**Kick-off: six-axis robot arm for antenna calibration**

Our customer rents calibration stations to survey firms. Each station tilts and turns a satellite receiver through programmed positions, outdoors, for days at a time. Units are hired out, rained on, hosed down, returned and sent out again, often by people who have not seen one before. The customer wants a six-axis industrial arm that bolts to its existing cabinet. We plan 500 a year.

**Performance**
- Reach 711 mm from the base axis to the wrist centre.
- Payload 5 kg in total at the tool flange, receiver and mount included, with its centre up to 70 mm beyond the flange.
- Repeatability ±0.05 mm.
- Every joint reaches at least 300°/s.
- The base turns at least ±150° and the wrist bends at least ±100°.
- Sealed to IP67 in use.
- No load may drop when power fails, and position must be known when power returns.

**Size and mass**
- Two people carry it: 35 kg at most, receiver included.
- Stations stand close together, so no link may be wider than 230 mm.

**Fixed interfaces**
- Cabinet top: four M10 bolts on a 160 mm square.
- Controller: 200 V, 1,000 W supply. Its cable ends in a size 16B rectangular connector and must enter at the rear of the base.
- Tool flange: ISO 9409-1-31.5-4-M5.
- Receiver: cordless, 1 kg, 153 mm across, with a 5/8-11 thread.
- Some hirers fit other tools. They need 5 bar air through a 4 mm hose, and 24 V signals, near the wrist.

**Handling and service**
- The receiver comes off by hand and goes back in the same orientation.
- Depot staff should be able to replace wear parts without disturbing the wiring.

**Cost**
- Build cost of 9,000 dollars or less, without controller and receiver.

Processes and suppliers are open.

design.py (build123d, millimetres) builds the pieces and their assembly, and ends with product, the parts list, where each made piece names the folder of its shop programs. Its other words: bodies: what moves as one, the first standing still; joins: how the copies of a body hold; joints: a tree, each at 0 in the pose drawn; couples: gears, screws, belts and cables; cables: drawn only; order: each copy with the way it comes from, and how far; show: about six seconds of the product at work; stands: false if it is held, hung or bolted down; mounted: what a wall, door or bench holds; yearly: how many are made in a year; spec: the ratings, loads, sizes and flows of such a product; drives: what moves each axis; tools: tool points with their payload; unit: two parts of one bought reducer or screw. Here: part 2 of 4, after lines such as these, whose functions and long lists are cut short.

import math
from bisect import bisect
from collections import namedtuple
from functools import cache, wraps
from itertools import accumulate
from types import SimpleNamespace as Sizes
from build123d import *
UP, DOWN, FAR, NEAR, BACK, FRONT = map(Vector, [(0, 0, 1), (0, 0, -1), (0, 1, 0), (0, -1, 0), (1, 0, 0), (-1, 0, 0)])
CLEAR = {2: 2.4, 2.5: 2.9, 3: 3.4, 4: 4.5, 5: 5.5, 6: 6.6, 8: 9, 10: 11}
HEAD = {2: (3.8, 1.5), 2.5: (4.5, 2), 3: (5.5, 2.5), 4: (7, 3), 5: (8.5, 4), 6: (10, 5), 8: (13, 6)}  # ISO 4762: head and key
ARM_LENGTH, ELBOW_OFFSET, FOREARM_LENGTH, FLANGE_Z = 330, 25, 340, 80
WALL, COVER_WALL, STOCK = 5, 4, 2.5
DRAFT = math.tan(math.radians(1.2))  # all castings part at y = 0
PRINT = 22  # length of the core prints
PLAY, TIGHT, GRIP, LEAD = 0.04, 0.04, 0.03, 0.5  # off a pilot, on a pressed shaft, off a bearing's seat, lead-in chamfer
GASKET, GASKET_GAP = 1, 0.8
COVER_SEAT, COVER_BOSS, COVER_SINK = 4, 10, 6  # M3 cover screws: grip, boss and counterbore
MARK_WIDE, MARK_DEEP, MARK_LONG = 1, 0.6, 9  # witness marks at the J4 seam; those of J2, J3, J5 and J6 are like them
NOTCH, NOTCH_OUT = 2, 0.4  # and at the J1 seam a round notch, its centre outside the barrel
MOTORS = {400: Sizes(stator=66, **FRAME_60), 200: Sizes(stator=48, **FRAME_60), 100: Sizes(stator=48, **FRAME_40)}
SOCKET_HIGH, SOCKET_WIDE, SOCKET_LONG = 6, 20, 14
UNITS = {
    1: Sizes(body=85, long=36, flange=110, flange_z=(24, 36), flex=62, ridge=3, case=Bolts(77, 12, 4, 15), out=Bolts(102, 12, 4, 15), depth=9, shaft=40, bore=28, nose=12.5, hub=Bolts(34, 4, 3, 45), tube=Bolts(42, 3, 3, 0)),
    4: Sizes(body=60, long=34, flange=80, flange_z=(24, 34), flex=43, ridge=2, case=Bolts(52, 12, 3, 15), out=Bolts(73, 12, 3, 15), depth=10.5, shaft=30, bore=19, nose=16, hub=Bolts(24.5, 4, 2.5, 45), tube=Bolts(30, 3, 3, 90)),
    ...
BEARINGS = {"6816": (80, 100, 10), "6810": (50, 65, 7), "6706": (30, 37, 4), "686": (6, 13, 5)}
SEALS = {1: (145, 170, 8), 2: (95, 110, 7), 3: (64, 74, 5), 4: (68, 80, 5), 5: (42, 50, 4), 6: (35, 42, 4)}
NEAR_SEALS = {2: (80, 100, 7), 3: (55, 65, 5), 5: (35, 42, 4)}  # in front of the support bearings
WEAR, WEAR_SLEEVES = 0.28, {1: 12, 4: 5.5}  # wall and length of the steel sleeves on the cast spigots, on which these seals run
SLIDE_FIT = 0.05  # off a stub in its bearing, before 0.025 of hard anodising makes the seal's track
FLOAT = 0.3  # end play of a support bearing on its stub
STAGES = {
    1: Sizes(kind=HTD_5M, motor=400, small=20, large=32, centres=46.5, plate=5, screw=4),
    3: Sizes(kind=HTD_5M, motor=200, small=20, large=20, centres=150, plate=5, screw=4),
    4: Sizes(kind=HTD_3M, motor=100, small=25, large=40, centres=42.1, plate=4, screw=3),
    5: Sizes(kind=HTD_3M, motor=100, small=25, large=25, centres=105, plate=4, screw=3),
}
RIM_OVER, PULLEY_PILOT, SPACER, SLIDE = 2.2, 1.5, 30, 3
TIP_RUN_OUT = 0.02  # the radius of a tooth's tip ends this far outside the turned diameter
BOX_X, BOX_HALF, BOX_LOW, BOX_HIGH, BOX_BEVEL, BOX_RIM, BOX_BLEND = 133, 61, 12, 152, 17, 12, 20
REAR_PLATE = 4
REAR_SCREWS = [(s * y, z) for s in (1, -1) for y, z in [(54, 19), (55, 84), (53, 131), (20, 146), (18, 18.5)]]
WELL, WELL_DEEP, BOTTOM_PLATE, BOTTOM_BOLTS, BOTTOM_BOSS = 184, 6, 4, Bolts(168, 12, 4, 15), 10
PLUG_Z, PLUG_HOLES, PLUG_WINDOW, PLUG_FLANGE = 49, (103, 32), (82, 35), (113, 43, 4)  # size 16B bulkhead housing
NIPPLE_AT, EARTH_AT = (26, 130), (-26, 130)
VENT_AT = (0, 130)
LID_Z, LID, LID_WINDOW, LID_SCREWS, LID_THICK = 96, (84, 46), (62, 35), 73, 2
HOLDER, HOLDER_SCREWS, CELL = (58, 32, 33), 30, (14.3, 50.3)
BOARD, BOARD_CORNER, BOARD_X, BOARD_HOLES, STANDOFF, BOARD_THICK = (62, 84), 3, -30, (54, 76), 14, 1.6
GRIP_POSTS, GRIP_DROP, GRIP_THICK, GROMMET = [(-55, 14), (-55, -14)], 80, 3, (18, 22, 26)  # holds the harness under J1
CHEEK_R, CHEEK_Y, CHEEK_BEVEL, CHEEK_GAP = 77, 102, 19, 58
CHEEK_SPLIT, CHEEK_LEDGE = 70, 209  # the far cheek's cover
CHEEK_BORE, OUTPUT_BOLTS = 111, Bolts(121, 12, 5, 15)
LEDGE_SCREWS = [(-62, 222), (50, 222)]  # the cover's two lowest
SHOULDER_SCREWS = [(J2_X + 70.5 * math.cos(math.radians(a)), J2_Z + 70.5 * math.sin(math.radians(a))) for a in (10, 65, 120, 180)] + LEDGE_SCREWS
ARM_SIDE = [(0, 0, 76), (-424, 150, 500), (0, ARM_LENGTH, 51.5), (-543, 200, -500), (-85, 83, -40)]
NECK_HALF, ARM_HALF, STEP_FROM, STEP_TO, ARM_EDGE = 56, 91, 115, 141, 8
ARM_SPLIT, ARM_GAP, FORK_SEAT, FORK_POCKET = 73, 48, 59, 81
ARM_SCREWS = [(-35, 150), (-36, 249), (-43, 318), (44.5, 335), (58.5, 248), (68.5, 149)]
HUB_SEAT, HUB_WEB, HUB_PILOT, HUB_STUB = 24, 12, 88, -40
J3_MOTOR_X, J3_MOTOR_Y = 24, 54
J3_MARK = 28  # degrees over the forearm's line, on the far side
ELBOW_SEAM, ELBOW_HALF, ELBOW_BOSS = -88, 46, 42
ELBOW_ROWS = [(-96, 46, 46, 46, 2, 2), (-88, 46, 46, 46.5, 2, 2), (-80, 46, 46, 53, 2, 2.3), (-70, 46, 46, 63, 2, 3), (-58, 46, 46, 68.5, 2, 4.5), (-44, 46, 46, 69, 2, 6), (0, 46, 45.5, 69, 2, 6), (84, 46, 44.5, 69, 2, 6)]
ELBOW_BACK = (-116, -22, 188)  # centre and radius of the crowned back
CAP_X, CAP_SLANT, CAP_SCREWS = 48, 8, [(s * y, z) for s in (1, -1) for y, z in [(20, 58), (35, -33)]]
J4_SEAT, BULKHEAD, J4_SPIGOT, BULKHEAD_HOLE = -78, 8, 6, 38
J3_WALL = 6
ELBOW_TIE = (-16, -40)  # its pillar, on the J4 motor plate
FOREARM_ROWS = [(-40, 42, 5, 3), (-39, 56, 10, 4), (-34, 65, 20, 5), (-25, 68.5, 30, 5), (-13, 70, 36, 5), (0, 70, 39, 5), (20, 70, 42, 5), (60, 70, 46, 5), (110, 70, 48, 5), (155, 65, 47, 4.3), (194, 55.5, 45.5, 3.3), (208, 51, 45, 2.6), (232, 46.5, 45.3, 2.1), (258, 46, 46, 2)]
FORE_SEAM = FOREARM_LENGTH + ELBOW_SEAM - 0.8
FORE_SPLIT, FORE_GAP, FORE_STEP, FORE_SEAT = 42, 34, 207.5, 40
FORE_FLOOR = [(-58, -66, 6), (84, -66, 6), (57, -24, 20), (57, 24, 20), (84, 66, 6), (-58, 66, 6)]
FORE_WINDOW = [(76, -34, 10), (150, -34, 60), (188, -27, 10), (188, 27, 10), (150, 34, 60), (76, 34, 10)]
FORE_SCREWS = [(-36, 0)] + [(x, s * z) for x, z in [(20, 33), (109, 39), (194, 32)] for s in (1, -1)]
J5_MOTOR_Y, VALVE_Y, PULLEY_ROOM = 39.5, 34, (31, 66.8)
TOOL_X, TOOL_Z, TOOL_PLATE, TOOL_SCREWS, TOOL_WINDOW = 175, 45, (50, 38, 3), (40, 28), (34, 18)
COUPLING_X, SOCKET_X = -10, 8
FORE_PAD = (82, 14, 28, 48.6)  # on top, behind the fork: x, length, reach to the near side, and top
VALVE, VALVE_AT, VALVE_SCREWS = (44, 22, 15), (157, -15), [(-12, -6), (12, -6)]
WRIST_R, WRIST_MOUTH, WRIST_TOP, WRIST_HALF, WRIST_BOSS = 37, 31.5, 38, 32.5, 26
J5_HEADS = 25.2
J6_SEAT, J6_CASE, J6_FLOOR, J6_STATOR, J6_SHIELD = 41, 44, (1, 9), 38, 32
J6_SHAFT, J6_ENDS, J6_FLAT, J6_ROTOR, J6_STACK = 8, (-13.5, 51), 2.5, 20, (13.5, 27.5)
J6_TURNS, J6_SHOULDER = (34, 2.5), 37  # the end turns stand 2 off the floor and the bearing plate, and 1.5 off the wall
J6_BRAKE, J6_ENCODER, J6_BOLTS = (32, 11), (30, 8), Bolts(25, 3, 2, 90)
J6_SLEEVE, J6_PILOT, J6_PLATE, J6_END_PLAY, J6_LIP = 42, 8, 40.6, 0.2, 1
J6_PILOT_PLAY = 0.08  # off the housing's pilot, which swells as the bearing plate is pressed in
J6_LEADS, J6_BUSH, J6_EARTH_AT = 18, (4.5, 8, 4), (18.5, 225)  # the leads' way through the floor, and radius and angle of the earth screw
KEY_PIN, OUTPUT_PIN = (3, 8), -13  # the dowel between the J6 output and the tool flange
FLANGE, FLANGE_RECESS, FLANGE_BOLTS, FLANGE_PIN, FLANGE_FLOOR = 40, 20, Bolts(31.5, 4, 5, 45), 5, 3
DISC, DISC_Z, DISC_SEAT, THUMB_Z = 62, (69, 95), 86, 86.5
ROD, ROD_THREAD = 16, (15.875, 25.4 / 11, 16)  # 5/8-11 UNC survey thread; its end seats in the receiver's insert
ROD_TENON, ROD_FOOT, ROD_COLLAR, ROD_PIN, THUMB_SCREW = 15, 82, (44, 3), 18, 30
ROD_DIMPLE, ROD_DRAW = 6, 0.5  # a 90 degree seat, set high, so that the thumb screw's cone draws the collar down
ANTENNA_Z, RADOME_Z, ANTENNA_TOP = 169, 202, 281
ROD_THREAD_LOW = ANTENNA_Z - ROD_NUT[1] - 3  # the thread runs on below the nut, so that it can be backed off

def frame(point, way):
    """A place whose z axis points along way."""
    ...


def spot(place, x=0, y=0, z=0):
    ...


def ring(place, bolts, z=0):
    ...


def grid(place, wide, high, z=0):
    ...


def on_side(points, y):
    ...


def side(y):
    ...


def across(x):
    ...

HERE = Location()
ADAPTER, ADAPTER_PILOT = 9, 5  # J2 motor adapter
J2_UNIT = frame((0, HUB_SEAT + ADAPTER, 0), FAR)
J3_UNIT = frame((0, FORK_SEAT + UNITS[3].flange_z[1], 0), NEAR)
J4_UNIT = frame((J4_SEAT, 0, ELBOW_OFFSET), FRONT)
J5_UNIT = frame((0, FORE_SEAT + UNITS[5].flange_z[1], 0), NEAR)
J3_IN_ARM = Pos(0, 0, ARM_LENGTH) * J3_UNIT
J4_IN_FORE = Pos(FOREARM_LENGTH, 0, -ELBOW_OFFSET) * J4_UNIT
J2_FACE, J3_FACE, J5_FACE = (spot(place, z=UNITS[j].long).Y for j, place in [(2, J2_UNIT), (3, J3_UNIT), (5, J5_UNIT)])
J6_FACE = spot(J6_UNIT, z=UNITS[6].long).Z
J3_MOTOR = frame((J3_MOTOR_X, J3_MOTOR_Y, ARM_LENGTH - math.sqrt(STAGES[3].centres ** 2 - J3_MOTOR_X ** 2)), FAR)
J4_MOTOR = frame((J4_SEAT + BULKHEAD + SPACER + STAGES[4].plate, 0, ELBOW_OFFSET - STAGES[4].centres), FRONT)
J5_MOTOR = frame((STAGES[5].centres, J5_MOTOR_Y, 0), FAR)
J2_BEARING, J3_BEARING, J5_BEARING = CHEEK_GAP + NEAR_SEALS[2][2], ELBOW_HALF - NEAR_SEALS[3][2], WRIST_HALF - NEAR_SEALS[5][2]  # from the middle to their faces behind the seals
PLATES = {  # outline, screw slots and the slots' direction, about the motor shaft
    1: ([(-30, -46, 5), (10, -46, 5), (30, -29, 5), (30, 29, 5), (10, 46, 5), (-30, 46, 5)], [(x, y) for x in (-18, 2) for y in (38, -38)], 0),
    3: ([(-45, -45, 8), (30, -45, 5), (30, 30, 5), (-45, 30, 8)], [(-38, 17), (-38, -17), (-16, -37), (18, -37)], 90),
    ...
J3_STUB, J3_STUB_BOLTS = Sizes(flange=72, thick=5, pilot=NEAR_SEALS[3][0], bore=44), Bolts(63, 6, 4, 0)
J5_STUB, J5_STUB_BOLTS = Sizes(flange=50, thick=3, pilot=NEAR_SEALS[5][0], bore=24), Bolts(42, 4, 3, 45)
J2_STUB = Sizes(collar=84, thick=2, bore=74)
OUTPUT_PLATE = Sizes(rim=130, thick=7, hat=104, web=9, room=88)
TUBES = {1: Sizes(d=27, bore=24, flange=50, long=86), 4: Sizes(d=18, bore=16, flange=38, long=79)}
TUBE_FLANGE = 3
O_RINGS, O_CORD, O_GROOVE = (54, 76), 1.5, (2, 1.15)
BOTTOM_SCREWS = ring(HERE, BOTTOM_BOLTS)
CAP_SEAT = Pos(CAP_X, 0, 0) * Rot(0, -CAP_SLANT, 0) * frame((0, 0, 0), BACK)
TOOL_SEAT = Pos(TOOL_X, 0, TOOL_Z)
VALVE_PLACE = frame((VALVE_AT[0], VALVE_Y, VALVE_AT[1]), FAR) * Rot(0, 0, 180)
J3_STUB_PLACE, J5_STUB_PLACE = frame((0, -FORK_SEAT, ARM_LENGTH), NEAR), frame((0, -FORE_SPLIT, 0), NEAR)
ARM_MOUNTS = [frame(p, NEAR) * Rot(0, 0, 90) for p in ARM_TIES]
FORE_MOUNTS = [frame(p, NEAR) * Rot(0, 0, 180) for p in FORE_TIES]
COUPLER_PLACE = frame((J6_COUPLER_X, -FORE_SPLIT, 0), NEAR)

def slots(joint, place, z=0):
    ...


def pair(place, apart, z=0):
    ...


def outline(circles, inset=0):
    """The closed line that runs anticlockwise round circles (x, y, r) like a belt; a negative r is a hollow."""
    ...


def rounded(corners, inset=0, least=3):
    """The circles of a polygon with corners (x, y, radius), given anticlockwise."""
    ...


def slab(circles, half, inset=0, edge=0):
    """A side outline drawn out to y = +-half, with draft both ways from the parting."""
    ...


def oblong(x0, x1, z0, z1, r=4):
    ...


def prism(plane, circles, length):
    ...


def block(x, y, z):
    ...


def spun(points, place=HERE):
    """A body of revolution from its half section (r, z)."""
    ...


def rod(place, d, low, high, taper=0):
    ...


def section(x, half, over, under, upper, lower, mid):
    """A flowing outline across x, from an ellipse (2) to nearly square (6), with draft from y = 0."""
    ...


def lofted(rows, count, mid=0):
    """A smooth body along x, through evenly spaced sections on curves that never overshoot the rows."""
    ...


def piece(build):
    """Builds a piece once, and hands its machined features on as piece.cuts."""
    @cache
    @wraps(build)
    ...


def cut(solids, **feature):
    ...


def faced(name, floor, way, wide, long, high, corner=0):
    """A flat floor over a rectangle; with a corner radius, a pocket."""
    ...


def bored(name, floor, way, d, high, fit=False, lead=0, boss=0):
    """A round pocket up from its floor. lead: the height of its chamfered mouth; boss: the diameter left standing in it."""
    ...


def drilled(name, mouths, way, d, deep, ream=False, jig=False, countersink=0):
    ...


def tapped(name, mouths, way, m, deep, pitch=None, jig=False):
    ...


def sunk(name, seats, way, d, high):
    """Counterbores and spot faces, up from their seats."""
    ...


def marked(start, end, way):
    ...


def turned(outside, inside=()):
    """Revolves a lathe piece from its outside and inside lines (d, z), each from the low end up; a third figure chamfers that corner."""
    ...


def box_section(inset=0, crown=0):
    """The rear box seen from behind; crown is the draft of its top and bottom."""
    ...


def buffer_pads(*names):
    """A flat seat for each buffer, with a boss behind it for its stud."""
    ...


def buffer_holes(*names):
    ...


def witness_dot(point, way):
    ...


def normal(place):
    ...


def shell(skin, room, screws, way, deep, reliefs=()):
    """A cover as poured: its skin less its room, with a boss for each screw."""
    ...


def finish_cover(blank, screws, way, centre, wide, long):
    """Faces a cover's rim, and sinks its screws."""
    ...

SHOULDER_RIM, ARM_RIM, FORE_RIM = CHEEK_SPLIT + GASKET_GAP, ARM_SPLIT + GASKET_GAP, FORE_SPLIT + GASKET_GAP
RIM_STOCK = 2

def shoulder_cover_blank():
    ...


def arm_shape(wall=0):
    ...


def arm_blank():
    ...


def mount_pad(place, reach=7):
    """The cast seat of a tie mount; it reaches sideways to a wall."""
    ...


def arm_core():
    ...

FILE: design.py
@piece
def make_upper_arm():
    motor = J3_MOTOR.position
    with BuildPart() as arm:
        add(arm_blank())
        add(arm_core(), mode=Mode.SUBTRACT)
        for way in (FAR, NEAR):
            faced("cover face", (12, way.Y * ARM_SPLIT, 253), way, 140, 270, 5)
            bored("J3 pocket", (0, way.Y * FORK_SEAT, ARM_LENGTH), way, FORK_POCKET, ARM_SPLIT - FORK_SEAT + 1)
            tapped("cover screws", on_side(ARM_SCREWS, way.Y * ARM_SPLIT), way, 3, 9)
        bored("J2 seal seat and adapter seat", (0, HUB_SEAT, 0), FAR, SEALS[2][1], NECK_HALF - HUB_SEAT + 1, fit=True, lead=NECK_HALF - HUB_SEAT)
        bored("J2 adapter pilot", (0, HUB_SEAT - HUB_WEB - 1, 0), FAR, HUB_PILOT, HUB_WEB + 2, fit=True, lead=HUB_WEB + 1)
        bored("seat of the stub's collar", (0, HUB_STUB, 0), FAR, J2_STUB.collar + 2, 4)
        bored("J2 stub bore", (0, -NECK_HALF - 1, 0), FAR, BEARINGS["6816"][0], NECK_HALF + HUB_STUB + 2, fit=True)
        tapped("J2 reducer screws", ring(J2_UNIT, UNITS[2].case, -ADAPTER), FAR, 5, HUB_WEB + 2)
        bored("J3 reducer pilot", (0, ARM_GAP - 1, ARM_LENGTH), FAR, UNITS[3].body, 13, fit=True, lead=FORK_SEAT - ARM_GAP + 1)
        tapped("J3 reducer screws", ring(J3_IN_ARM, UNITS[3].case, UNITS[3].flange_z[1]), FAR, 4, FORK_SEAT - ARM_GAP + 1.5)
        faced("J3 motor seat", (motor.X - 7.5, J3_MOTOR_Y, motor.Z + 7.5), FAR, 79, 81, ARM_SPLIT - J3_MOTOR_Y + 1, corner=6.5)
        tapped("J3 motor plate screws", slots(3, J3_MOTOR), FAR, 4, 8.5)
        bored("J3 stub pilot", (0, 1 - ARM_GAP, ARM_LENGTH), NEAR, J3_STUB.pilot, 13, fit=True, lead=FORK_SEAT - ARM_GAP + 1)
        tapped("J3 stub screws", ring(J3_STUB_PLACE, J3_STUB_BOLTS), NEAR, 4, FORK_SEAT - ARM_GAP + 1.5)
        for place in ARM_MOUNTS:
            tapped("tie mount", [place.position], NEAR, 4, 7)
        marked(Vector(0, -NECK_HALF, CHEEK_R + 1), Vector(0, -NECK_HALF, CHEEK_R + 1 + MARK_LONG), NEAR)
        mark = Pos(0, 0, ARM_LENGTH) * Rot(0, J3_MARK - 90, 0)
        witness_dot(spot(mark, 0, ARM_GAP + 3, ARM_SIDE[2][2] - (ARM_GAP + 3) * DRAFT), normal(mark))
        buffer_holes("J3 front", "J3 back")
    return arm.part


@cache
def arm_cover_blank(hand):
    def beyond(y):
        return block((-100, 100), sorted((hand * y, hand * 120)), (0, 400))
    return shell(arm_shape() & beyond(ARM_RIM - RIM_STOCK), arm_shape(COVER_WALL) & beyond(ARM_RIM - RIM_STOCK - 2), on_side(ARM_SCREWS, hand * ARM_RIM), FAR * hand, 17)


def arm_cover(hand):
    with BuildPart() as cover:
        finish_cover(arm_cover_blank(hand), on_side(ARM_SCREWS, hand * ARM_RIM), FAR * hand, (12, hand * ARM_RIM, 253), 140, 270)
    return cover.part


@piece
def make_belt_cover():
    return arm_cover(1)


@piece
def make_cable_cover():
    return arm_cover(-1)


# ---- Elbow housing
@cache
def elbow_shape(wall=0):
    return lofted([(x, half - wall, over - wall, under - wall * (1.4 if x < -60 else 1), *square) for x, half, over, under, *square in ELBOW_ROWS], 22, ELBOW_OFFSET)


def ahead_of_cap(offset):
    """All that lies ahead of the cap's seat, moved back by offset at the parting."""
    return slab(oblong(-190, offset, -120, 120), 70).moved(Pos(CAP_X, 0, 0) * Rot(0, -CAP_SLANT, 0))


@cache
def elbow_blank():
    with BuildPart() as blank:
        add(elbow_shape())
        add(ahead_of_cap(STOCK + 0.7), mode=Mode.INTERSECT)
        add(slab(oblong(ELBOW_SEAM - STOCK - 0.7, 100, -90, 110), 70), mode=Mode.INTERSECT)
        add(spun([(0, 0), (SEALS[4][0] / 2 + STOCK, 0), (SEALS[4][0] / 2 + STOCK, J4_SPIGOT + 6), (0, J4_SPIGOT + 10)], frame((ELBOW_SEAM + 4, 0, ELBOW_OFFSET), FRONT)))
        reach = ELBOW_HALF + STOCK
        add(spun([(0, -reach), (ELBOW_BOSS - 0.8, -reach), (ELBOW_BOSS + 0.4, 0), (ELBOW_BOSS - 0.8, reach), (0, reach)], frame((0, 0, 0), FAR)))
    return blank.part


@cache
def elbow_core():
    axis, bearing = frame((0, 0, 0), FAR), BEARINGS["6810"]
    behind, reach = J4_SEAT + BULKHEAD + STOCK, ELBOW_HALF + PRINT
    with BuildPart() as core:
        add(elbow_shape(WALL - 0.5))
        add(ahead_of_cap(PRINT) & block((behind, 100), (-60, 60), (-60, 90)), mode=Mode.INTERSECT)
        add(spun([(0, J3_FACE - J3_WALL - 0.7), (21, J3_FACE - J3_WALL - 0.7), (24, J3_FACE - J3_WALL), (30, J3_FACE - J3_WALL), (41, J3_FACE + 1), (41, 60), (0, 60)], axis), mode=Mode.SUBTRACT)
        add(rod(axis, bearing[1] + 10, -60, bearing[2] + 3 - J3_BEARING), mode=Mode.SUBTRACT)
        add([rod(CAP_SEAT * Pos(y * 1.04, z * 1.02, 0), COVER_BOSS + 3, -13, STOCK + 0.2) for y, z in CAP_SCREWS], mode=Mode.SUBTRACT)
        hole, pilot = BULKHEAD_HOLE / 2 - STOCK, UNITS[4].body / 2 - STOCK
        add(spun([(0, -16), (hole, -16), (hole, STOCK), (pilot, STOCK), (pilot, 18 + PRINT), (0, 22 + PRINT)], J4_UNIT))
        add(rod(frame((0, 0, 0), NEAR), bearing[1] - 6, 25, reach, DRAFT))
        add(rod(axis, UNITS[3].body - 2, J3_FACE + 4, reach, DRAFT))
    return core.part


@piece
def make_elbow_housing():
    j3, j4, bearing, behind = UNITS[3], UNITS[4], BEARINGS["6810"], J4_SEAT + BULKHEAD
    with BuildPart() as elbow:
        add(elbow_blank())
        add(elbow_core(), mode=Mode.SUBTRACT)
        for way in (FAR, NEAR):
            bored("side face", (0, way.Y * (ELBOW_HALF + 0.3), 0), way, 2 * ELBOW_BOSS + 4, 4)
        bored("J3 seal seat", (0, ELBOW_HALF - SEALS[3][2], 0), FAR, SEALS[3][1], 7, fit=True, lead=SEALS[3][2] + 0.3)
        bored("room for the J3 case", (0, J3_FACE + 1.5, 0), FAR, j3.body + 2, 8)
        bored("J3 output pilot", (0, J3_FACE, 0), FAR, j3.flex, 3, fit=True, lead=1.5)
        drilled("J3 output screws", ring(J3_UNIT, j3.out, j3.long), FAR, CLEAR[5], J3_WALL + 1.5)
        deep = bearing[2] + NEAR_SEALS[3][2]
        bored("J3 bearing and seal seat", (0, deep - ELBOW_HALF, 0), NEAR, bearing[1] - GRIP, deep + 2, fit=True, lead=deep + 0.3)
        sunk("seats of the J3 screws", ring(J3_UNIT, j3.out, j3.long + J3_WALL - 1), NEAR, 10, 3)
        faced("end of the spigot", (ELBOW_SEAM - J4_SPIGOT, 0, ELBOW_OFFSET), FRONT, 80, 80, 8)
        bored("seal track and seam", (ELBOW_SEAM, 0, ELBOW_OFFSET), FRONT, 112, 10, fit=True, lead=J4_SPIGOT, boss=SEALS[4][0])
        bored("J4 reducer pilot", J4_UNIT.position, FRONT, j4.body, 18, fit=True, lead=J4_SEAT - ELBOW_SEAM + J4_SPIGOT)
        bored("way for the input shaft", (behind + STOCK + 1, 0, ELBOW_OFFSET), FRONT, BULKHEAD_HOLE, 14)
        drilled("J4 reducer screws", ring(J4_UNIT, j4.case), FRONT, CLEAR[3], BULKHEAD + STOCK + 1)
        tapped("pillars of the motor plate", slots(4, J4_MOTOR, STAGES[4].plate + SPACER + BULKHEAD), FRONT, 3, BULKHEAD + STOCK + 1.5)
        bored("seat of the J4 screws", (behind, 0, ELBOW_OFFSET), BACK, j4.case.circle + 7, 4)
        faced("cap seat", spot(CAP_SEAT, 0, 14), normal(CAP_SEAT), 104, 130, 6)
        tapped("cap screws", [spot(CAP_SEAT, y, z) for y, z in CAP_SCREWS], normal(CAP_SEAT), 3, 8.5)
        marked(Vector(ELBOW_SEAM, -ELBOW_HALF, ELBOW_OFFSET), Vector(ELBOW_SEAM + MARK_LONG, -ELBOW_HALF, ELBOW_OFFSET), NEAR)
        marked(*(spot(Rot(0, J3_MARK - 90, 0), 0, ELBOW_HALF, ARM_SIDE[2][2] + s) for s in (0, MARK_LONG)), FAR)
    return elbow.part


@cache
def elbow_cap_blank():
    """Lies on its rim, which is z = 0."""
    home = (CAP_SEAT * Pos(0, 0, GASKET_GAP)).inverse()
    rim = (elbow_shape().moved(home) & Face.make_rect(300, 300)).faces()[0].outer_wire()
    centre, size = rim.bounding_box().center(), rim.bounding_box().size

    def cup(wall, low):
        x, z, r = ELBOW_BACK
        def level(h):
            inset = wall + h * 2 * DRAFT
            wide, tall = size.X / 2 - inset, size.Y / 2
            over = ELBOW_HALF - 0.5
            return section(0, wide, over - inset, 2 * tall - over - inset, 2, 6, centre.Y + tall - over).moved(Pos(0, 0, h) * frame((0, 0, 0), BACK).inverse())
        with BuildPart() as shape:
            add(Solid.make_loft([level(low), level(40)], ruled=True))
            add(rod(home * frame((x, 0, z), FAR), 2 * (r - wall), -60, 60), mode=Mode.INTERSECT)
            if not wall:
                fillet(shape.faces().filter_by(GeomType.CYLINDER).edges(), 5)
        return shape.part
    return shell(cup(0, -RIM_STOCK), cup(COVER_WALL, -RIM_STOCK - 2), [Vector(y, z) for y, z in CAP_SCREWS], UP, 24)


@piece
def make_elbow_cap():
    with BuildPart() as cap:
        finish_cover(elbow_cap_blank(), [Vector(y, z) for y, z in CAP_SCREWS], UP, (0, 14, 0), 104, 130)
    return cap.part


# ---- Forearm
@cache
def forearm_shape(wall=0):
    nose = 1 + wall / FOREARM_ROWS[0][0]
    return lofted([(x * nose, half - wall, high * nose, high * nose, n, n) if x < 0 else (x, half - wall, high - wall, high - wall, n, n) for x, half, high, n in FOREARM_ROWS], 36)


def past_split(y, end, hand=1):
    """All that lies outside y and ahead of x = end, whose face has draft."""
    return Solid.extrude(Face(Wire.make_polygon([(-70, hand * y, -70), (end, hand * y, -70), (end - 70 * DRAFT, hand * (y + 35), -70), (-70, hand * (y + 35), -70)])), UP * 140)


@cache
def forearm_blank():
    with BuildPart() as blank:
        add(forearm_shape())
        add(slab(oblong(-70, FORE_SEAM + STOCK + 0.7, -80, 80), 80), mode=Mode.INTERSECT)
        for hand in (1, -1):
            add(Solid.extrude(Face(Wire.make_polygon([(-70, hand * (FORE_SPLIT + STOCK), -70), (FORE_STEP - 2, hand * (FORE_SPLIT + STOCK), -70), (FORE_STEP - 1, hand * 75, -70), (-70, hand * 75, -70)])), UP * 140), mode=Mode.SUBTRACT)
        add(slab(oblong(TOOL_X - TOOL_PLATE[0] / 2 - 1, TOOL_X + TOOL_PLATE[0] / 2 + 1, 30, TOOL_Z + STOCK + 0.5, 3), TOOL_PLATE[1] / 2 + 1, edge=2))
        x, long, reach, top = FORE_PAD
        add(slab(oblong(x - long / 2, x + long / 2, top - 8, top, 2.5), reach, edge=1.5) & block((0, 200), (-reach, 2), (0, 60)))
    return blank.part


@cache
def forearm_gap(wall=0):
    return slab(rounded(FORE_FLOOR, -wall), FORE_GAP + wall, edge=3 + wall)


@cache
def forearm_core():
    seat, centres = spot(J4_IN_FORE, z=UNITS[4].long).X, STAGES[5].centres
    with BuildPart() as core:
        add(forearm_shape(WALL - 0.5))
        add(block((40, seat - 10), (8.5 - FORE_SPLIT, FORE_SPLIT - 8.5), (-60, 60)), mode=Mode.INTERSECT)
        add(forearm_gap(WALL - 0.5), mode=Mode.SUBTRACT)
        add(slab(rounded(FORE_WINDOW), FORE_SPLIT + PRINT, -1))
        add([block((centres - 16, centres + 16), (VALVE_Y - 7, J5_MOTOR_Y + STOCK), z) for z in ((22, 50), (-50, -22))], mode=Mode.SUBTRACT)
        add(block((VALVE_AT[0] - 18, VALVE_AT[0] + 18), (VALVE_Y - 7, VALVE_Y + STOCK), (-50, VALVE_AT[1] + 1)), mode=Mode.SUBTRACT)
        add(mount_pad(FORE_MOUNTS[0], 40), mode=Mode.SUBTRACT)
        add(block((TOOL_X - 26, TOOL_X + 26), (-20, 20), (TOOL_Z - 8, 60)), mode=Mode.SUBTRACT)
        r = UNITS[4].flange / 2 - STOCK
        add(spun([(0, -20), (32, -20), (32, STOCK), (r, STOCK), (r, 26 + PRINT), (0, 32 + PRINT)], frame((seat, 0, 0), BACK)))
        add(forearm_gap())
        add(buffer_pads("J5"), mode=Mode.SUBTRACT)
    return core.part


@piece
def make_forearm():
    j4, j5, seat = UNITS[4], UNITS[5], spot(J4_IN_FORE, z=UNITS[4].long)
    with BuildPart() as forearm:
        add(forearm_blank())
        add(forearm_core(), mode=Mode.SUBTRACT)
        for way in (FAR, NEAR):
            faced("cover face", (FORE_STEP - 127, way.Y * FORE_SPLIT, 0), way, 254, 110, 14)
            tapped("cover screws", on_side(FORE_SCREWS, way.Y * FORE_SPLIT), way, 3, 9.5)
        bored("J5 reducer seat", (0, FORE_SEAT, 0), FAR, j5.flange + 1, 3)
        bored("J5 reducer pilot and seal seat", (0, FORE_GAP - 1, 0), FAR, j5.body, 8, fit=True, lead=FORE_SEAT - FORE_GAP + 1)
        tapped("J5 reducer screws", ring(J5_UNIT, j5.case, j5.flange_z[1]), FAR, 3, FORE_SEAT - FORE_GAP + 1)
        faced("J5 motor seat", J5_MOTOR.position, FAR, 48, 67, FORE_SPLIT - J5_MOTOR_Y + 1, corner=5.5)
        tapped("J5 motor plate screws", slots(5, J5_MOTOR), FAR, 3, 8)
        faced("valve seat", VALVE_PLACE.position, FAR, VALVE[0] + 4, VALVE[1] + 4, FORE_SPLIT - VALVE_Y + 1, corner=4.5)
        tapped("valve screws", [spot(VALVE_PLACE, x, y) for x, y in VALVE_SCREWS], FAR, 3, 8)
        bored("J5 stub pilot", (0, 1 - FORE_GAP, 0), NEAR, J5_STUB.pilot, 10, fit=True, lead=FORE_SPLIT - FORE_GAP + 1)
        tapped("stub screws", ring(J5_STUB_PLACE, J5_STUB_BOLTS), NEAR, 3, FORE_SPLIT - FORE_GAP + 1)
        tapped("tie mount and coupler", [FORE_MOUNTS[1].position, COUPLER_PLACE.position], NEAR, 4, FORE_SPLIT - FORE_GAP + 2)
        tapped("tie mount", [FORE_MOUNTS[0].position], NEAR, 4, 7)
        sunk("witness mark", [Vector(FOREARM_ROWS[0][0] - NOTCH_OUT, FORE_GAP - 1, 0)], FAR, NOTCH, MARK_LONG + 1)
        marked(Vector(FORE_SEAM - MARK_LONG, -ELBOW_HALF, 0), Vector(FORE_SEAM, -ELBOW_HALF, 0), NEAR)
        faced("seam", (FORE_SEAM, 0, 0), BACK, 100, 100, 6)
        bored("J4 reducer and seal seat", seat, BACK, j4.flange, 26, fit=True, lead=FORE_SEAM - seat.X)
        tapped("J4 output screws", ring(J4_IN_FORE, j4.out, j4.long), BACK, 3, 7.5)
        faced("tool plate seat", TOOL_SEAT.position, UP, TOOL_PLATE[0] + 4, TOOL_PLATE[1] + 4, 6, corner=4.5)
        faced("way for hose and leads", spot(TOOL_SEAT, z=-9), UP, *TOOL_WINDOW, 10, corner=5.5)
        tapped("tool plate screws", grid(TOOL_SEAT, *TOOL_SCREWS), UP, 3, 9)
        buffer_holes("J5")
    return forearm.part


@cache
def forearm_cover_blank():
    skin = forearm_shape() & past_split(FORE_RIM - RIM_STOCK, FORE_STEP - 0.5)
    room = forearm_shape(COVER_WALL) & past_split(FORE_RIM - RIM_STOCK - 2, FORE_STEP - 0.5 - COVER_WALL)
    round_reducer = rod(frame((0, FORE_SPLIT, 0), FAR), UNITS[5].flange + 2.2, -4, 12.5, 2 * DRAFT) & block((-40, -20), (0, 60), (-8, 8))
    return shell(skin, room, on_side(FORE_SCREWS, FORE_RIM), FAR, 27, [round_reducer])


@piece
def make_forearm_cover():
    with BuildPart() as cover:
        finish_cover(forearm_cover_blank(), on_side(FORE_SCREWS, FORE_RIM), FAR, (84, FORE_RIM, 0), 260, 110)
        bored("room for the J5 pulley", (0, PULLEY_ROOM[1], 0), NEAR, PULLEY_ROOM[0], 4)
        sunk("mouth of the nose screw", [Vector(FORE_SCREWS[0][0] - 2.5, FORE_RIM + COVER_SEAT, 0)], FAR, COVER_SINK, 34)
    return cover.part


# ---- Wrist body
@cache
def wrist_blank():
    reach = WRIST_HALF + 2
    with BuildPart() as blank:
        with BuildSketch(Plane.XZ):
            with BuildLine():
                ball = CenterArc((0, 0), WRIST_R, -90, 100)
                Polyline(ball @ 1, (WRIST_MOUTH - 0.3, WRIST_TOP + 2), (0, WRIST_TOP + 5), ball @ 0)
            make_face()
        revolve(axis=Axis.Z)
        add(block((-50, 50), (-reach, reach), (-50, 50)), mode=Mode.INTERSECT)
        add(spun([(0, -reach), (WRIST_BOSS - 0.5, -reach), (WRIST_BOSS + 0.5, 0), (WRIST_BOSS - 0.5, reach), (0, reach)], frame((0, 0, 0), FAR)))
    return blank.part


@cache
def wrist_core():
    with BuildPart() as core:
        add(spun([(0, -27.5), (13.5, -27.5), (18, -21), (18, -7), (19.5, -5), (19.5, WRIST_TOP + PRINT), (0, WRIST_TOP + PRINT + 3)]))
        add(rod(frame((0, 0, 0), NEAR), 30, 5, WRIST_HALF + PRINT, 2 * DRAFT))
    return core.part


@piece
def make_wrist_body():
    j5, bearing, seal = UNITS[5], BEARINGS["6706"], NEAR_SEALS[5]
    with BuildPart() as wrist:
        add(wrist_blank())
        add(wrist_core(), mode=Mode.SUBTRACT)
        for way in (FAR, NEAR):
            faced("side face", (0, way.Y * WRIST_HALF, 5), way, 70, 84, 4)
        bored("J5 output pilot", (0, J5_FACE, 0), FAR, j5.flex, 4, fit=True, lead=WRIST_HALF - J5_FACE)
        drilled("J5 output screws", ring(J5_UNIT, j5.out, j5.long), FAR, CLEAR[j5.out.m], J5_FACE - J5_HEADS + 1)
        bored("J5 seal seat", (0, -J5_BEARING, 0), NEAR, seal[1], seal[2] + 1, fit=True, lead=seal[2])
        bored("J5 bearing seat", (0, bearing[2] - J5_BEARING, 0), NEAR, bearing[1] - 0.8 * GRIP, bearing[2] + 1, fit=True, lead=bearing[2])
        bored("way for driver and leads", (0, -8, 0), NEAR, bearing[1] - 4, 19)
        sunk("J5 screw heads", ring(J5_UNIT, j5.out, j5.long + J5_FACE - J5_HEADS), NEAR, HEAD[j5.out.m][0] + 0.5, 12)
        faced("mouth", (0, 0, WRIST_TOP), UP, 72, 72, 8)
        bored("J6 housing bore", (0, 0, J6_FLOOR[0] - 10), UP, J6_CASE, 48, fit=True, lead=WRIST_TOP - J6_FLOOR[0] + 10)
        bored("room for the brake", (0, 0, -24), UP, 41, 16)
        bored("room for the encoder", (0, 0, -30), UP, 32, 7)
        tapped("J6 reducer screws", ring(Pos(0, 0, WRIST_TOP), UNITS[6].case), UP, 3, 7.5)
        sunk("witness mark", [Vector(0, WRIST_MOUTH + 2 * NOTCH_OUT, WRIST_TOP - MARK_LONG / 2)], UP, NOTCH, MARK_LONG)
    return wrist.part


@piece
def make_j2_adapter():
    """z = 0 is the reducer's face."""
    unit, motor, low = UNITS[2], MOTORS[400], -ADAPTER - ADAPTER_PILOT
    with BuildPart() as adapter:
        turned([(HUB_PILOT - PLAY, low, LEAD), (HUB_PILOT - PLAY, -ADAPTER), (unit.flange, -ADAPTER, LEAD), (unit.flange, 0, LEAD)],
               [(motor.pilot, low, LEAD), (motor.pilot, -unit.cap - 0.3), (unit.spigot, -unit.cap - 0.3), (unit.spigot, 0, LEAD)])
        drilled("reducer screws", ring(HERE, unit.case), UP, CLEAR[5], ADAPTER + 1)
        tapped("motor screws", ring(HERE, motor.bolts, low), DOWN, 5, 7.5)
        for bore, z, way in zip(O_RINGS, (low, 0), (DOWN, UP)):
            middle = bore + O_CORD
            bored("O-ring groove", Vector(0, 0, z) - way * O_GROOVE[1], way, middle + O_GROOVE[0], 2, boss=middle - O_GROOVE[0])
    return adapter.part


@piece
def make_j2_output_plate():
    """z is the robot's y."""
    plate, unit, seal = OUTPUT_PLATE, UNITS[2], SEALS[2]
    low, rim, top = NECK_HALF - seal[2] - 0.5, CHEEK_SPLIT + plate.thick, J2_FACE + plate.web
    with BuildPart() as part:
        turned([(seal[0], low, 1), (seal[0], CHEEK_GAP + 2), (CHEEK_BORE - 3 * PLAY, CHEEK_GAP + 2, LEAD), (CHEEK_BORE - 3 * PLAY, CHEEK_SPLIT), (plate.rim, CHEEK_SPLIT, LEAD), (plate.rim, rim, LEAD), (plate.hat, rim), (plate.hat, top, 3)],
               [(plate.room, low, LEAD), (plate.room, J2_FACE - 1.5), (unit.flex, J2_FACE - 1.5, LEAD), (unit.flex, J2_FACE), (0, J2_FACE), (0, top)])
        drilled("cheek screws", ring(HERE, OUTPUT_BOLTS, rim), UP, CLEAR[5], plate.thick + 1)
        drilled("output screws", ring(HERE, unit.out, top), UP, CLEAR[8], plate.web + 1)
    return part.part


@piece
def make_j2_stub():
    """z is the robot's y. Its slim end leads it into the arm and slides in the bearing; a puller hooks behind that end."""
    d, _, wide = BEARINGS["6816"]
    with BuildPart() as stub:
        turned([(d - SLIDE_FIT, -J2_BEARING - wide - 1, 1), (d - SLIDE_FIT, -NECK_HALF), (d + 1.5 * TIGHT, 1 - NECK_HALF), (d + 1.5 * TIGHT, HUB_STUB), (J2_STUB.collar, HUB_STUB), (J2_STUB.collar, HUB_STUB + J2_STUB.thick, LEAD)],
               [(J2_STUB.bore, -J2_BEARING - wide - 1, 1), (J2_STUB.bore, HUB_STUB + J2_STUB.thick, 1)])
    return stub.part


def flanged_stub(stub, bolts, bearing, reach):
    """Carries a support bearing's inner ring and the track of its seal, with the cables passing through it; z = 0 is the flange's seat."""
    d, _, wide = BEARINGS[bearing]
    with BuildPart() as part:
        turned([(d - SLIDE_FIT, -reach - wide, LEAD), (d - SLIDE_FIT, FLOAT - reach), (stub.pilot - SLIDE_FIT, FLOAT - reach, LEAD), (stub.pilot - SLIDE_FIT, 0), (stub.flange, 0), (stub.flange, stub.thick, LEAD)],
               [(stub.bore, -reach - wide, 1), (stub.bore, stub.thick, 2)])
        drilled("screws", ring(HERE, bolts, stub.thick), UP, CLEAR[bolts.m], stub.thick + 1)
    return part.part


@piece
def make_j3_stub():
    return flanged_stub(J3_STUB, J3_STUB_BOLTS, "6810", FORK_SEAT - J3_BEARING)


@piece
def make_j5_stub():
    return flanged_stub(J5_STUB, J5_STUB_BOLTS, "6706", FORE_SPLIT - J5_BEARING)


@piece
def make_guide_tube(joint):
    tube = TUBES[joint]
    with BuildPart() as part:
        turned([(tube.d, -tube.long, 0.3), (tube.d, 0), (tube.flange, 0), (tube.flange, TUBE_FLANGE, LEAD)], [(tube.bore, -tube.long, 0.3), (tube.bore, TUBE_FLANGE, 2)])
        drilled("screws", ring(HERE, UNITS[joint].tube, TUBE_FLANGE), UP, CLEAR[3], TUBE_FLANGE + 1)
    return part.part


def over_teeth(kind, teeth):
    return teeth * kind.pitch / math.pi - 2 * kind.line


def groove_mouth(kind, root, out):
    """The circles of a groove's mouth, where its flanks open into the round tips of the teeth."""
    aside = kind.groove / 2 + kind.tip - root * math.sin(math.radians(kind.flank))
    x, y, _ = spot(Rot(0, 0, kind.flank), math.sqrt((out + TIP_RUN_OUT - kind.tip) ** 2 - aside ** 2), aside)
    return [(x, -y, -kind.tip), *((x + 2 * kind.tip, s * (y + kind.tip), kind.tip) for s in (-1, 1)), (x, y, -kind.tip)]


def toothed(kind, teeth):
    """HTD grooves from z = 0 to the face width."""
    # The 3M grooves are round-bottomed slots, wide enough for the belt's teeth to swing in
    d = over_teeth(kind, teeth)
    root = d / 2 - kind.deep + kind.groove / 2
    mouth = groove_mouth(kind, root, d / 2) if kind.tip else [(d / 2 + RIM_OVER + kind.groove, 0, kind.groove / 2)]
    circles = [(root, 0, kind.groove / 2), *mouth]
    groove = prism(Plane.XY, circles, kind.face + 1)
    cut([groove.moved(Rot(0, 0, 360 * k / teeth)) for k in range(teeth)], kind="teeth", name="belt grooves", at=[Vector()], way=UP, count=teeth, root=root, out=d / 2, d=kind.groove, high=kind.face, circles=circles)


@piece
def make_motor_pulley(joint):
    """Hub, rim and teeth; its teeth start at z = 0."""
    stage = STAGES[joint]
    kind, motor, d = stage.kind, MOTORS[stage.motor], over_teeth(stage.kind, stage.small)
    low = -kind.rim - kind.hub_long
    with BuildPart() as pulley:
        turned([(kind.hub, low, LEAD), (kind.hub, -kind.rim), (d + 2 * RIM_OVER, -kind.rim), (d + 2 * RIM_OVER, 0), (d, 0), (d, kind.face, 0.3)], [(motor.shaft, low, LEAD), (motor.shaft, kind.face, LEAD)])
        toothed(kind, stage.small)
        cut(block((0, motor.key_top + 0.3), (-motor.key / 2, motor.key / 2), (low - 1, kind.face + 1)), kind="keyway", w=motor.key, to=motor.key_top + 0.3, low=low, high=kind.face)
        tapped("set screw", [Vector(0, kind.hub / 2, low + kind.hub_long / 2)], FAR, kind.set_screw[0], (kind.hub - motor.shaft) / 2 + 2, jig=True)
    return pulley.part


@piece
def make_hollow_pulley(joint):
    """Screwed to the end of a hollow input shaft, with its rim toward the reducer."""
    kind, unit = STAGES[joint].kind, UNITS[joint]
    d, low = over_teeth(kind, STAGES[joint].large), -kind.rim - kind.pilot
    with BuildPart() as pulley:
        turned([(unit.shaft + 5, low, 0.3), (unit.shaft + 5, -kind.rim), (d + 2 * RIM_OVER, -kind.rim), (d + 2 * RIM_OVER, 0), (d, 0), (d, kind.face, 0.3)],
               [(unit.shaft, low, LEAD), (unit.shaft, -kind.rim), (unit.bore, -kind.rim), (unit.bore, kind.face, LEAD)])
        toothed(kind, STAGES[joint].large)
        drilled("screws", ring(HERE, unit.hub, kind.face), UP, CLEAR[unit.hub.m], kind.face + kind.rim + 0.5)
    return pulley.part


PULLEY_GRIP = 5


@piece
def make_input_pulley(joint):
    """Screwed to a reducer's input shaft, with its rim outward."""
    kind, unit = STAGES[joint].kind, UNITS[joint]
    d, seat = over_teeth(kind, STAGES[joint].large), kind.face - PULLEY_PILOT
    with BuildPart() as pulley:
        turned([(d + 2 * RIM_OVER, -kind.rim), (d + 2 * RIM_OVER, 0), (d, 0), (d, kind.face, 0.3)], [(0, -kind.rim), (0, seat), (unit.shaft, seat), (unit.shaft, kind.face, 0.3)])
        toothed(kind, STAGES[joint].large)
        sunk("screw heads", ring(HERE, unit.hub, seat - PULLEY_GRIP), DOWN, HEAD[unit.hub.m][0] + 0.5, kind.face)
        drilled("screws", ring(HERE, unit.hub, seat - PULLEY_GRIP), DOWN, CLEAR[unit.hub.m], PULLEY_GRIP + 0.5)
    return pulley.part


J6_PLATE_TOP = J6_SHIELD + BEARINGS["686"][2] + 0.8
J6_THRUST = J6_FLOOR[1] - J6_LIP  # the lower bearing's upper face; this bearing locates the shaft
J6_LUG = Rot(0, 0, J6_EARTH_AT[1]) * Pos(J6_EARTH_AT[0], 0, J6_FLOOR[0]) * Rot(180, 0, -95)

@piece
def make_j6_housing():
    unit, (bore, seat, _), (low, floor) = UNITS[6], BEARINGS["686"], J6_FLOOR
    with BuildPart() as housing:
        turned([(J6_SLEEVE, low, LEAD), (J6_SLEEVE, WRIST_TOP - J6_PILOT - 2), (J6_CASE - J6_PILOT_PLAY, WRIST_TOP - J6_PILOT), (J6_CASE - J6_PILOT_PLAY, WRIST_TOP), (unit.flange, WRIST_TOP), (unit.flange, J6_SEAT)],
               [(seat - GRIP / 2, low, 0.3), (seat - GRIP / 2, J6_THRUST), (bore + 4, J6_THRUST), (bore + 4, floor), (J6_SHOULDER, floor), (J6_SHOULDER, J6_STACK[0]), (J6_STATOR, J6_STACK[0]), (J6_STATOR, J6_SHIELD, 0.3),
                (J6_PLATE, J6_SHIELD), (J6_PLATE, J6_PLATE_TOP - 0.5), (unit.body, J6_PLATE_TOP), (unit.body, J6_SEAT, LEAD)])
        drilled("reducer screws", ring(HERE, unit.case, J6_SEAT), UP, CLEAR[3], J6_SEAT - WRIST_TOP + 1)
        tapped("brake screws", ring(HERE, J6_BOLTS, low), DOWN, 2, floor - low - 0.5)
        tapped("earth screw", [J6_LUG.position], DOWN, 2.5, 5.2)
        sunk("way for the motor leads", [Vector(0, -J6_LEADS, J6_STACK[0] - 1)], DOWN, J6_BUSH[1], J6_STACK[0] - low)
    return housing.part


@piece
def make_j6_bearing_plate():
    bore, seat, wide = BEARINGS["686"]
    d, top = J6_PLATE + 1.5 * TIGHT, J6_PLATE_TOP
    with BuildPart() as plate:
        turned([(d, J6_SHIELD, 0.3), (d, top, 0.3)], [(seat - GRIP / 2, J6_SHIELD, 0.3), (seat - GRIP / 2, J6_SHIELD + wide), (bore + 4, J6_SHIELD + wide), (bore + 4, top)])
    return plate.part


J6_FLATS = [(J6_ENDS[0], J6_FLOOR[0]), (J6_SEAT, J6_ENDS[1])]


@piece
def make_j6_shaft():
    d, (low, high), shoulders = BEARINGS["686"][0] - 0.02, J6_ENDS, (J6_THRUST, J6_SHIELD - J6_END_PLAY)
    with BuildPart() as shaft:
        turned([(d, low, LEAD), (d, shoulders[0]), (J6_SHAFT, shoulders[0], 0.3), (J6_SHAFT, shoulders[1], 0.3), (d, shoulders[1]), (d, high, LEAD)])
        for z0, z1 in J6_FLATS:
            z0, z1 = z0 - 3 * (z0 == low), z1 + 3 * (z1 == high)
            faced("driving flat", (J6_FLAT, 0, (z0 + z1) / 2), BACK, 12, z1 - z0, 2)
        for z, way in zip(J6_ENDS, (DOWN, UP)):
            tapped("draw screw", [Vector(0, 0, z)], way, 3, 7.5, jig=True)
    return shaft.part


@piece
def make_tool_flange():
    pilot, floor = UNITS[6].centre - PLAY, J6_FACE + FLANGE_FLOOR
    with BuildPart() as flange:
        turned([(pilot, J6_FACE - 2, LEAD), (pilot, J6_FACE), (FLANGE - 0.02, J6_FACE, LEAD), (FLANGE - 0.02, FLANGE_Z, LEAD)], [(0, J6_FACE - 2), (0, floor), (FLANGE_RECESS, floor), (FLANGE_RECESS, FLANGE_Z, LEAD)])
        drilled("output screws", ring(HERE, UNITS[6].out, floor), UP, CLEAR[3], FLANGE_FLOOR + 1)
        tapped("tool screws", ring(HERE, FLANGE_BOLTS, FLANGE_Z), UP, 5, 8)
        drilled("pin hole", [Vector(FLANGE_BOLTS.circle / 2, 0, FLANGE_Z)], UP, FLANGE_PIN, 7.5, ream=True)
        drilled("output dowel", [Vector(OUTPUT_PIN, 0, J6_FACE)], DOWN, KEY_PIN[0], KEY_PIN[1] / 2 + 1, ream=True)
        sunk("witness mark", [Vector(0, FLANGE / 2 + NOTCH_OUT, J6_FACE + MARK_LONG / 2)], DOWN, NOTCH, MARK_LONG)
    return flange.part


COLLAR_Z = DISC_Z[1] - ROD_COLLAR[1]


@piece
def make_antenna_adapter():
    (low, top), recess = DISC_Z, ROD_COLLAR[0] + 0.4
    with BuildPart() as disc:
        turned([(DISC, low, 1), (DISC, top, 1)],
               [(FLANGE + PLAY, low, LEAD), (FLANGE + PLAY, FLANGE_Z), (ROD_TENON, FLANGE_Z), (ROD_TENON, COLLAR_Z, LEAD), (recess, COLLAR_Z), (recess, top, 0.3)])
        sunk("screw heads", ring(HERE, FLANGE_BOLTS, DISC_SEAT), UP, 10, COLLAR_Z - DISC_SEAT + 1)
        drilled("key pin", [Vector(0, ROD_PIN, COLLAR_Z)], UP, KEY_PIN[0], KEY_PIN[1] - ROD_COLLAR[1] + 1, ream=True)
        drilled("screws", ring(HERE, FLANGE_BOLTS, FLANGE_Z), DOWN, CLEAR[5], DISC_SEAT - FLANGE_Z + 1)
        drilled("pin hole", [Vector(FLANGE_BOLTS.circle / 2, 0, FLANGE_Z)], DOWN, FLANGE_PIN, 7.5, ream=True)
        tapped("thumb screw", [Vector(-DISC / 2, 0, THUMB_Z)], FRONT, 5, (DISC - ROD_TENON) / 2 + 2, jig=True)
    return disc.part


@piece
def make_antenna_rod():
    """Stands on its collar, which lies flush in the adapter and goes over the key pin one way only."""
    (d, _, long), collar, tenon = ROD_THREAD, ROD_COLLAR[0], ROD_TENON - PLAY
    with BuildPart() as part:
        turned([(tenon, ROD_FOOT, LEAD), (tenon, COLLAR_Z), (collar, COLLAR_Z, 0.3), (collar, DISC_Z[1], 0.3), (ROD, DISC_Z[1], 1), (ROD, ROD_THREAD_LOW - 4), (d, ROD_THREAD_LOW - 3.5), (d, ANTENNA_Z + long, 1.5)])
        drilled("key pin", [Vector(0, ROD_PIN, COLLAR_Z)], DOWN, KEY_PIN[0] + 0.1, ROD_COLLAR[1] + 1, jig=True)
        drilled("seat of the thumb screw", [Vector(-tenon / 2, 0, THUMB_Z + ROD_DRAW)], FRONT, 2, 3.5, jig=True, countersink=ROD_DIMPLE)
    return part.part


# ---- Sheet pieces and gaskets
@piece
def make_motor_plate(joint):
    stage, (corners, places, angle) = STAGES[joint], PLATES[joint]
    motor = MOTORS[stage.motor]
    with BuildPart() as plate:
        with BuildSketch():
            add(Face(outline(rounded(corners))))
            Circle(motor.pilot / 2 + 0.2, mode=Mode.SUBTRACT)
            with Locations(places):
                SlotCenterToCenter(SLIDE, CLEAR[stage.screw], rotation=angle, mode=Mode.SUBTRACT)
            if joint == 4:
                with Locations((0, -stage.centres)):
                    Circle(TUBES[4].d / 2 + SLIDE, mode=Mode.SUBTRACT)
        extrude(amount=stage.plate)
        tapped("motor screws", ring(HERE, motor.bolts, stage.plate), UP, motor.bolts.m, stage.plate + 2, jig=True)
        if joint == 4:
            tapped("pillar of the tie mount", [Vector(*ELBOW_TIE, stage.plate)], UP, 4, stage.plate + 2, jig=True)
    return plate.part


def pierced(points, d):
    with Locations([tuple(p)[:2] for p in points]):
        Circle(d / 2, mode=Mode.SUBTRACT)


@piece
def make_harness_plate():
    (x, y), _ = GRIP_POSTS
    with BuildPart() as plate:
        with BuildSketch():
            add(Face(outline(oblong(x - 7, 6, -y - 6, y + 6, 3))))
            Circle(GROMMET[1] / 2, mode=Mode.SUBTRACT)
            pierced(GRIP_POSTS, CLEAR[4])
        extrude(amount=GRIP_THICK)
    return plate.part


STANDOFF_SHANK, STANDOFF_THREAD = 4.2, 5


@piece
def make_bottom_plate():
    with BuildPart() as plate:
        with BuildSketch():
            Circle(WELL / 2 - 1)
        extrude(amount=BOTTOM_PLATE)
        drilled("screws", BOTTOM_SCREWS, DOWN, CLEAR[4], BOTTOM_PLATE + 1, jig=True, countersink=8.96)
        drilled("standoffs", grid(Pos(BOARD_X, 0, BOTTOM_PLATE), *BOARD_HOLES), UP, STANDOFF_SHANK, BOTTOM_PLATE + 1, jig=True)
    return plate.part


@piece
def make_rear_plate():
    top = Pos(0, 0, REAR_PLATE)
    with BuildPart() as plate:
        with BuildSketch():
            add(Face(outline(box_section(0.5))))
            for z, size in [(PLUG_Z, PLUG_WINDOW), (LID_Z, LID_WINDOW)]:
                with Locations((0, z)):
                    RectangleRounded(*size, 2, mode=Mode.SUBTRACT)
        extrude(amount=REAR_PLATE)
        drilled("screws", [spot(top, *p) for p in REAR_SCREWS], UP, CLEAR[4], REAR_PLATE + 1, jig=True, countersink=8.96)
        tapped("socket and earth screws", grid(top * Pos(0, PLUG_Z), *PLUG_HOLES) + [spot(top, *EARTH_AT)], UP, 4, REAR_PLATE + 2, jig=True)
        tapped("lid screws", grid(top * Pos(0, LID_Z), LID_SCREWS, LID[1] - 12), UP, 3, REAR_PLATE + 2, jig=True)
        tapped("air nipple and vent", [spot(top, *NIPPLE_AT), spot(top, *VENT_AT)], UP, 10, REAR_PLATE + 2, pitch=1, jig=True)
    return plate.part


@piece
def make_battery_lid():
    with BuildPart() as lid:
        with BuildSketch():
            RectangleRounded(*LID, 5)
            pierced(grid(HERE, LID_SCREWS, LID[1] - 12) + pair(HERE, HOLDER_SCREWS), CLEAR[3])
        extrude(amount=LID_THICK)
    return lid.part


@piece
def make_tool_plate():
    thick = TOOL_PLATE[2]
    with BuildPart() as plate:
        with BuildSketch():
            RectangleRounded(*TOOL_PLATE[:2], 4)
            pierced(grid(HERE, *TOOL_SCREWS), CLEAR[3])
        extrude(amount=thick)
        tapped("air coupling", [Vector(COUPLING_X, 0, thick)], UP, 8, thick + 2, pitch=1, jig=True)
        tapped("signal socket", [Vector(SOCKET_X, 0, thick)], UP, 12, thick + 2, pitch=1, jig=True)
    return plate.part


def gasket(outer, inner, screws, m):
    """Lies on z = 0; drawn at its free thickness, and squeezed by a fifth."""
    with BuildPart() as part:
        with BuildSketch():
            add(Face(outer, inner))
            pierced(screws, CLEAR[m])
        extrude(amount=GASKET, dir=UP)
    return part.part


def rim_gasket(blank, place, screws, ears=()):
    """Follows a cover's rim, which lies on z = 0 of place; its ears reach in under bosses that stand free of the rim."""
    home = place.inverse()
    rim = max((blank.moved(home) & Face.make_rect(900, 900)).faces(), key=lambda face: face.area)
    window = Face(rim.inner_wires()[0])
    for ear in ears:
        window = (window - ear.moved(home)).face()
    edges = window.outer_wire().order_edges()
    corners = [b @ 0 for a, b in zip(edges[-1:] + edges[:-1], edges) if abs((a % 1).get_angle(b % 0)) > 60]
    window = window.fillet_2d(1, [v for v in window.vertices() if any((Vector(v) - p).length < 0.01 for p in corners)])
    return gasket(rim.outer_wire(), [window.outer_wire()], [spot(home, *p) for p in screws], 3)


def cover_side(y):
    return frame((0, y, 0), FAR)


@piece
def make_shoulder_gasket():
    ears = [side(SHOULDER_RIM) * Face(outline([(x, z, COVER_BOSS / 2), (x, CHEEK_LEDGE, COVER_BOSS / 2)])) for x, z in LEDGE_SCREWS]
    return rim_gasket(shoulder_cover_blank(), cover_side(SHOULDER_RIM), on_side(SHOULDER_SCREWS, 0), ears)


@piece
def make_arm_gasket():
    return rim_gasket(arm_cover_blank(1), cover_side(ARM_RIM), on_side(ARM_SCREWS, 0))


@piece
def make_elbow_gasket():
    return rim_gasket(elbow_cap_blank(), HERE, CAP_SCREWS)


@piece
def make_forearm_gasket():
    return rim_gasket(forearm_cover_blank(), cover_side(FORE_RIM), on_side(FORE_SCREWS, 0))


@piece
def make_bottom_gasket():
    return gasket(Wire.make_circle(WELL / 2 - 1), [Wire.make_circle(BOTTOM_BOLTS.circle / 2 - 6)], BOTTOM_SCREWS, 4)


@piece
def make_rear_gasket():
    return gasket(outline(box_section(0.5)), [outline(box_section(BOX_RIM + 1))], REAR_SCREWS, 4)


def opening(wide, high, r):
    return outline(oblong(-wide / 2, wide / 2, -high / 2, high / 2, r))


@piece
def make_lid_gasket():
    return gasket(opening(*LID, 5), [opening(*LID_WINDOW, 2)], grid(HERE, LID_SCREWS, LID[1] - 12), 3)


@piece
def make_tool_gasket():
    return gasket(opening(*TOOL_PLATE[:2], 4), [opening(*TOOL_WINDOW, 5.5)], grid(HERE, *TOOL_SCREWS), 3)


@cache
def make_socket_gasket():
    return gasket(opening(*PLUG_FLANGE[:2], 4), [opening(*PLUG_WINDOW, 2)], grid(HERE, *PLUG_HOLES), 4)


@piece
def make_junction_board():
    with BuildPart() as board:
        with BuildSketch():
            RectangleRounded(*BOARD, BOARD_CORNER)
            pierced(grid(HERE, *BOARD_HOLES), 3.2)
        extrude(amount=BOARD_THICK)
    return board.part


# ---- Bought parts, drawn simply to their sizes
RUN = 0.05  # between the running parts of a bought unit


def hexagon(flats, low, high):
    return Solid.extrude(Face(Wire.make_polygon([spot(Rot(0, 0, 60 * k), flats / math.sqrt(3), 0, low) for k in range(6)])), UP * (high - low))


def holes(points, d, deep):
    """Holes that run from these points along z."""
    add([rod(Pos(p), d, *sorted((0, deep))) for p in points], mode=Mode.SUBTRACT)


@cache
def make_screw(m, long):
    head, key = HEAD[m]
    with BuildPart() as screw:
        add(spun([(0, -long), (0.38 * m, -long), (m / 2, 0.12 * m - long), (m / 2, 0), (head / 2, 0), (head / 2, 0.9 * m), (head / 2 - 0.1 * m, m), (0, m)]))
        add(hexagon(key, 0.45 * m, m), mode=Mode.SUBTRACT)
    return screw.part


@cache
def make_button_screw(m, long):
    head, high = min(1.9 * m, 14), 0.55 * m
    with BuildPart() as screw:
        add(spun([(0, -long), (0.38 * m, -long), (m / 2, 0.12 * m - long), (m / 2, 0), (head / 2, 0), (head / 2, 0.15 * high), (0.45 * head, 0.4 * high), (0.36 * head, 0.75 * high), (0.4 * m, high), (0, high)]))
        add(hexagon(0.64 * m, 0.4 * high, high), mode=Mode.SUBTRACT)
    return screw.part


@cache
def make_countersunk_screw(m, long):
    with BuildPart() as screw:
        add(spun([(0, -long), (0.4 * m, -long), (m / 2, 0.1 * m - long), (m / 2, -0.62 * m), (1.12 * m, 0), (0, 0)]))
        add(hexagon(0.64 * m, -0.44 * m, 0), mode=Mode.SUBTRACT)
    return screw.part


@cache
def make_set_screw(m, long):
    with BuildPart() as screw:
        add(spun([(0, -long), (0.38 * m, -long), (m / 2, 0.12 * m - long), (m / 2, 0), (0, 0)]))
        add(hexagon(m / 2, -0.48 * m, 0), mode=Mode.SUBTRACT)
    return screw.part


@cache
def make_sleeve(bore, d, long):
    with BuildPart() as sleeve:
        with BuildSketch():
            Circle(d / 2)
            Circle(bore / 2, mode=Mode.SUBTRACT)
        extrude(amount=long)
    return sleeve.part


@cache
def make_bearing_ring(name, outer):
    bore, d, wide = BEARINGS[name]
    race, ball = bore / 2 + 0.16 * (d - bore) + outer * RUN, 0.12 * (d - bore) if name != "686" else 0
    skin = d / 2 if outer else bore / 2
    with BuildPart() as part:
        add(spun([(skin, 0), (race, 0), (race, wide / 2 - ball), (race + ball, wide / 2), (race, wide / 2 + ball), (race, wide), (skin, wide)]))
    return part.part


@cache
def make_lip_seal(shaft, seat, wide, sleeve=0):
    """Its closed face is z = 0."""
    r, out = shaft / 2 + sleeve, seat / 2
    t = min(1.5, (out - r) / 3.5)
    with BuildPart() as seal:
        add(spun([(r + t / 2, 0), (out, 0), (out, wide), (out - t, wide), (out - t, t), (r + 1.5 * t, t), (r + 1.2 * t, 0.85 * wide), (r + t / 3, 0.85 * wide), (r - 0.1, 0.7 * wide), (r - 0.1, 0.55 * wide)]))
    return seal.part


def make_wear_sleeve(joint):
    d = SEALS[joint][0]
    return make_sleeve(d - 1.5 * TIGHT, d + 2 * WEAR, WEAR_SLEEVES[joint])


@cache
def make_o_ring(bore):
    with BuildPart() as part:
        Torus((bore + O_CORD) / 2, O_CORD / 2)
    return part.part


def motor_section(motor, low, high):
    """Square, with its corners relieved for the screws."""
    h, n = motor.frame / 2, motor.frame / 2 - motor.relief
    corner = [(h, n - 1, 1), (n, n, 3), (n - 1, h, 1)]
    return prism(Plane.XY.offset(low), rounded([(*tuple(spot(Rot(0, 0, 90 * k), x, y))[:2], r) for k in range(4) for x, y, r in corner]), high - low)


def socket_z(motor, encoder):
    return -motor.flange - 9 - SOCKET_LONG / 2 - encoder * (SOCKET_LONG + 4)


@cache
def make_motor_stator(watts):
    motor = MOTORS[watts]
    h = motor.frame / 2
    with BuildPart() as stator:
        with BuildSketch():
            RectangleRounded(motor.frame, motor.frame, 4)
            pierced(ring(HERE, motor.bolts), CLEAR[motor.bolts.m])
        extrude(amount=-motor.flange)
        add([motor_section(motor, -motor.stator, -motor.flange), rod(HERE, motor.pilot - PLAY, 0, motor.pilot_high)])
        add([block((h - 1, h + SOCKET_HIGH), (-SOCKET_WIDE / 2, SOCKET_WIDE / 2), (socket_z(motor, k) - SOCKET_LONG / 2, socket_z(motor, k) + SOCKET_LONG / 2)) for k in (0, 1)])
        add([rod(HERE, motor.shaft + 0.04, -motor.stator, motor.pilot_high), rod(HERE, motor.rotor + 0.8, 8 - motor.stator, -10)], mode=Mode.SUBTRACT)
    return stator.part


@cache
def make_motor_rotor(watts):
    motor = MOTORS[watts]
    brake = -motor.stator - motor.brake
    with BuildPart() as rotor:
        add(rod(HERE, motor.shaft - 0.02, brake - 8, motor.shaft_long))
        add([rod(HERE, motor.rotor, 8.1 - motor.stator, -10.1), rod(HERE, 0.6 * motor.frame, -motor.stator - 6, -motor.stator - 3), rod(HERE, 0.6 * motor.frame, brake - 8, brake - 6.5)])
        add(prism(across(0), [(0, z, motor.key / 2 - 0.01) for z in (motor.shaft_long - 17, motor.shaft_long - 4)], motor.key_top))
        if watts == 400:
            holes([Vector(0, 0, motor.shaft_long)], 5, -12)
    return rotor.part


@cache
def make_motor_brake(watts):
    motor = MOTORS[watts]
    with BuildPart() as brake:
        add(motor_section(motor, -motor.stator - motor.brake, -motor.stator))
        add([rod(HERE, motor.shaft + 2, -200, 0), rod(HERE, 0.6 * motor.frame + 2, -motor.stator - 6.2, -motor.stator)], mode=Mode.SUBTRACT)
    return brake.part


@cache
def make_motor_encoder(watts):
    motor = MOTORS[watts]
    top = -motor.stator - motor.brake
    with BuildPart() as encoder:
        add(rod(HERE, motor.cap, top - motor.encoder, top))
        fillet(encoder.edges().sort_by(Axis.Z)[0], 3)
        add(rod(HERE, 0.6 * motor.frame + 4, top - 10, top), mode=Mode.SUBTRACT)
    return encoder.part
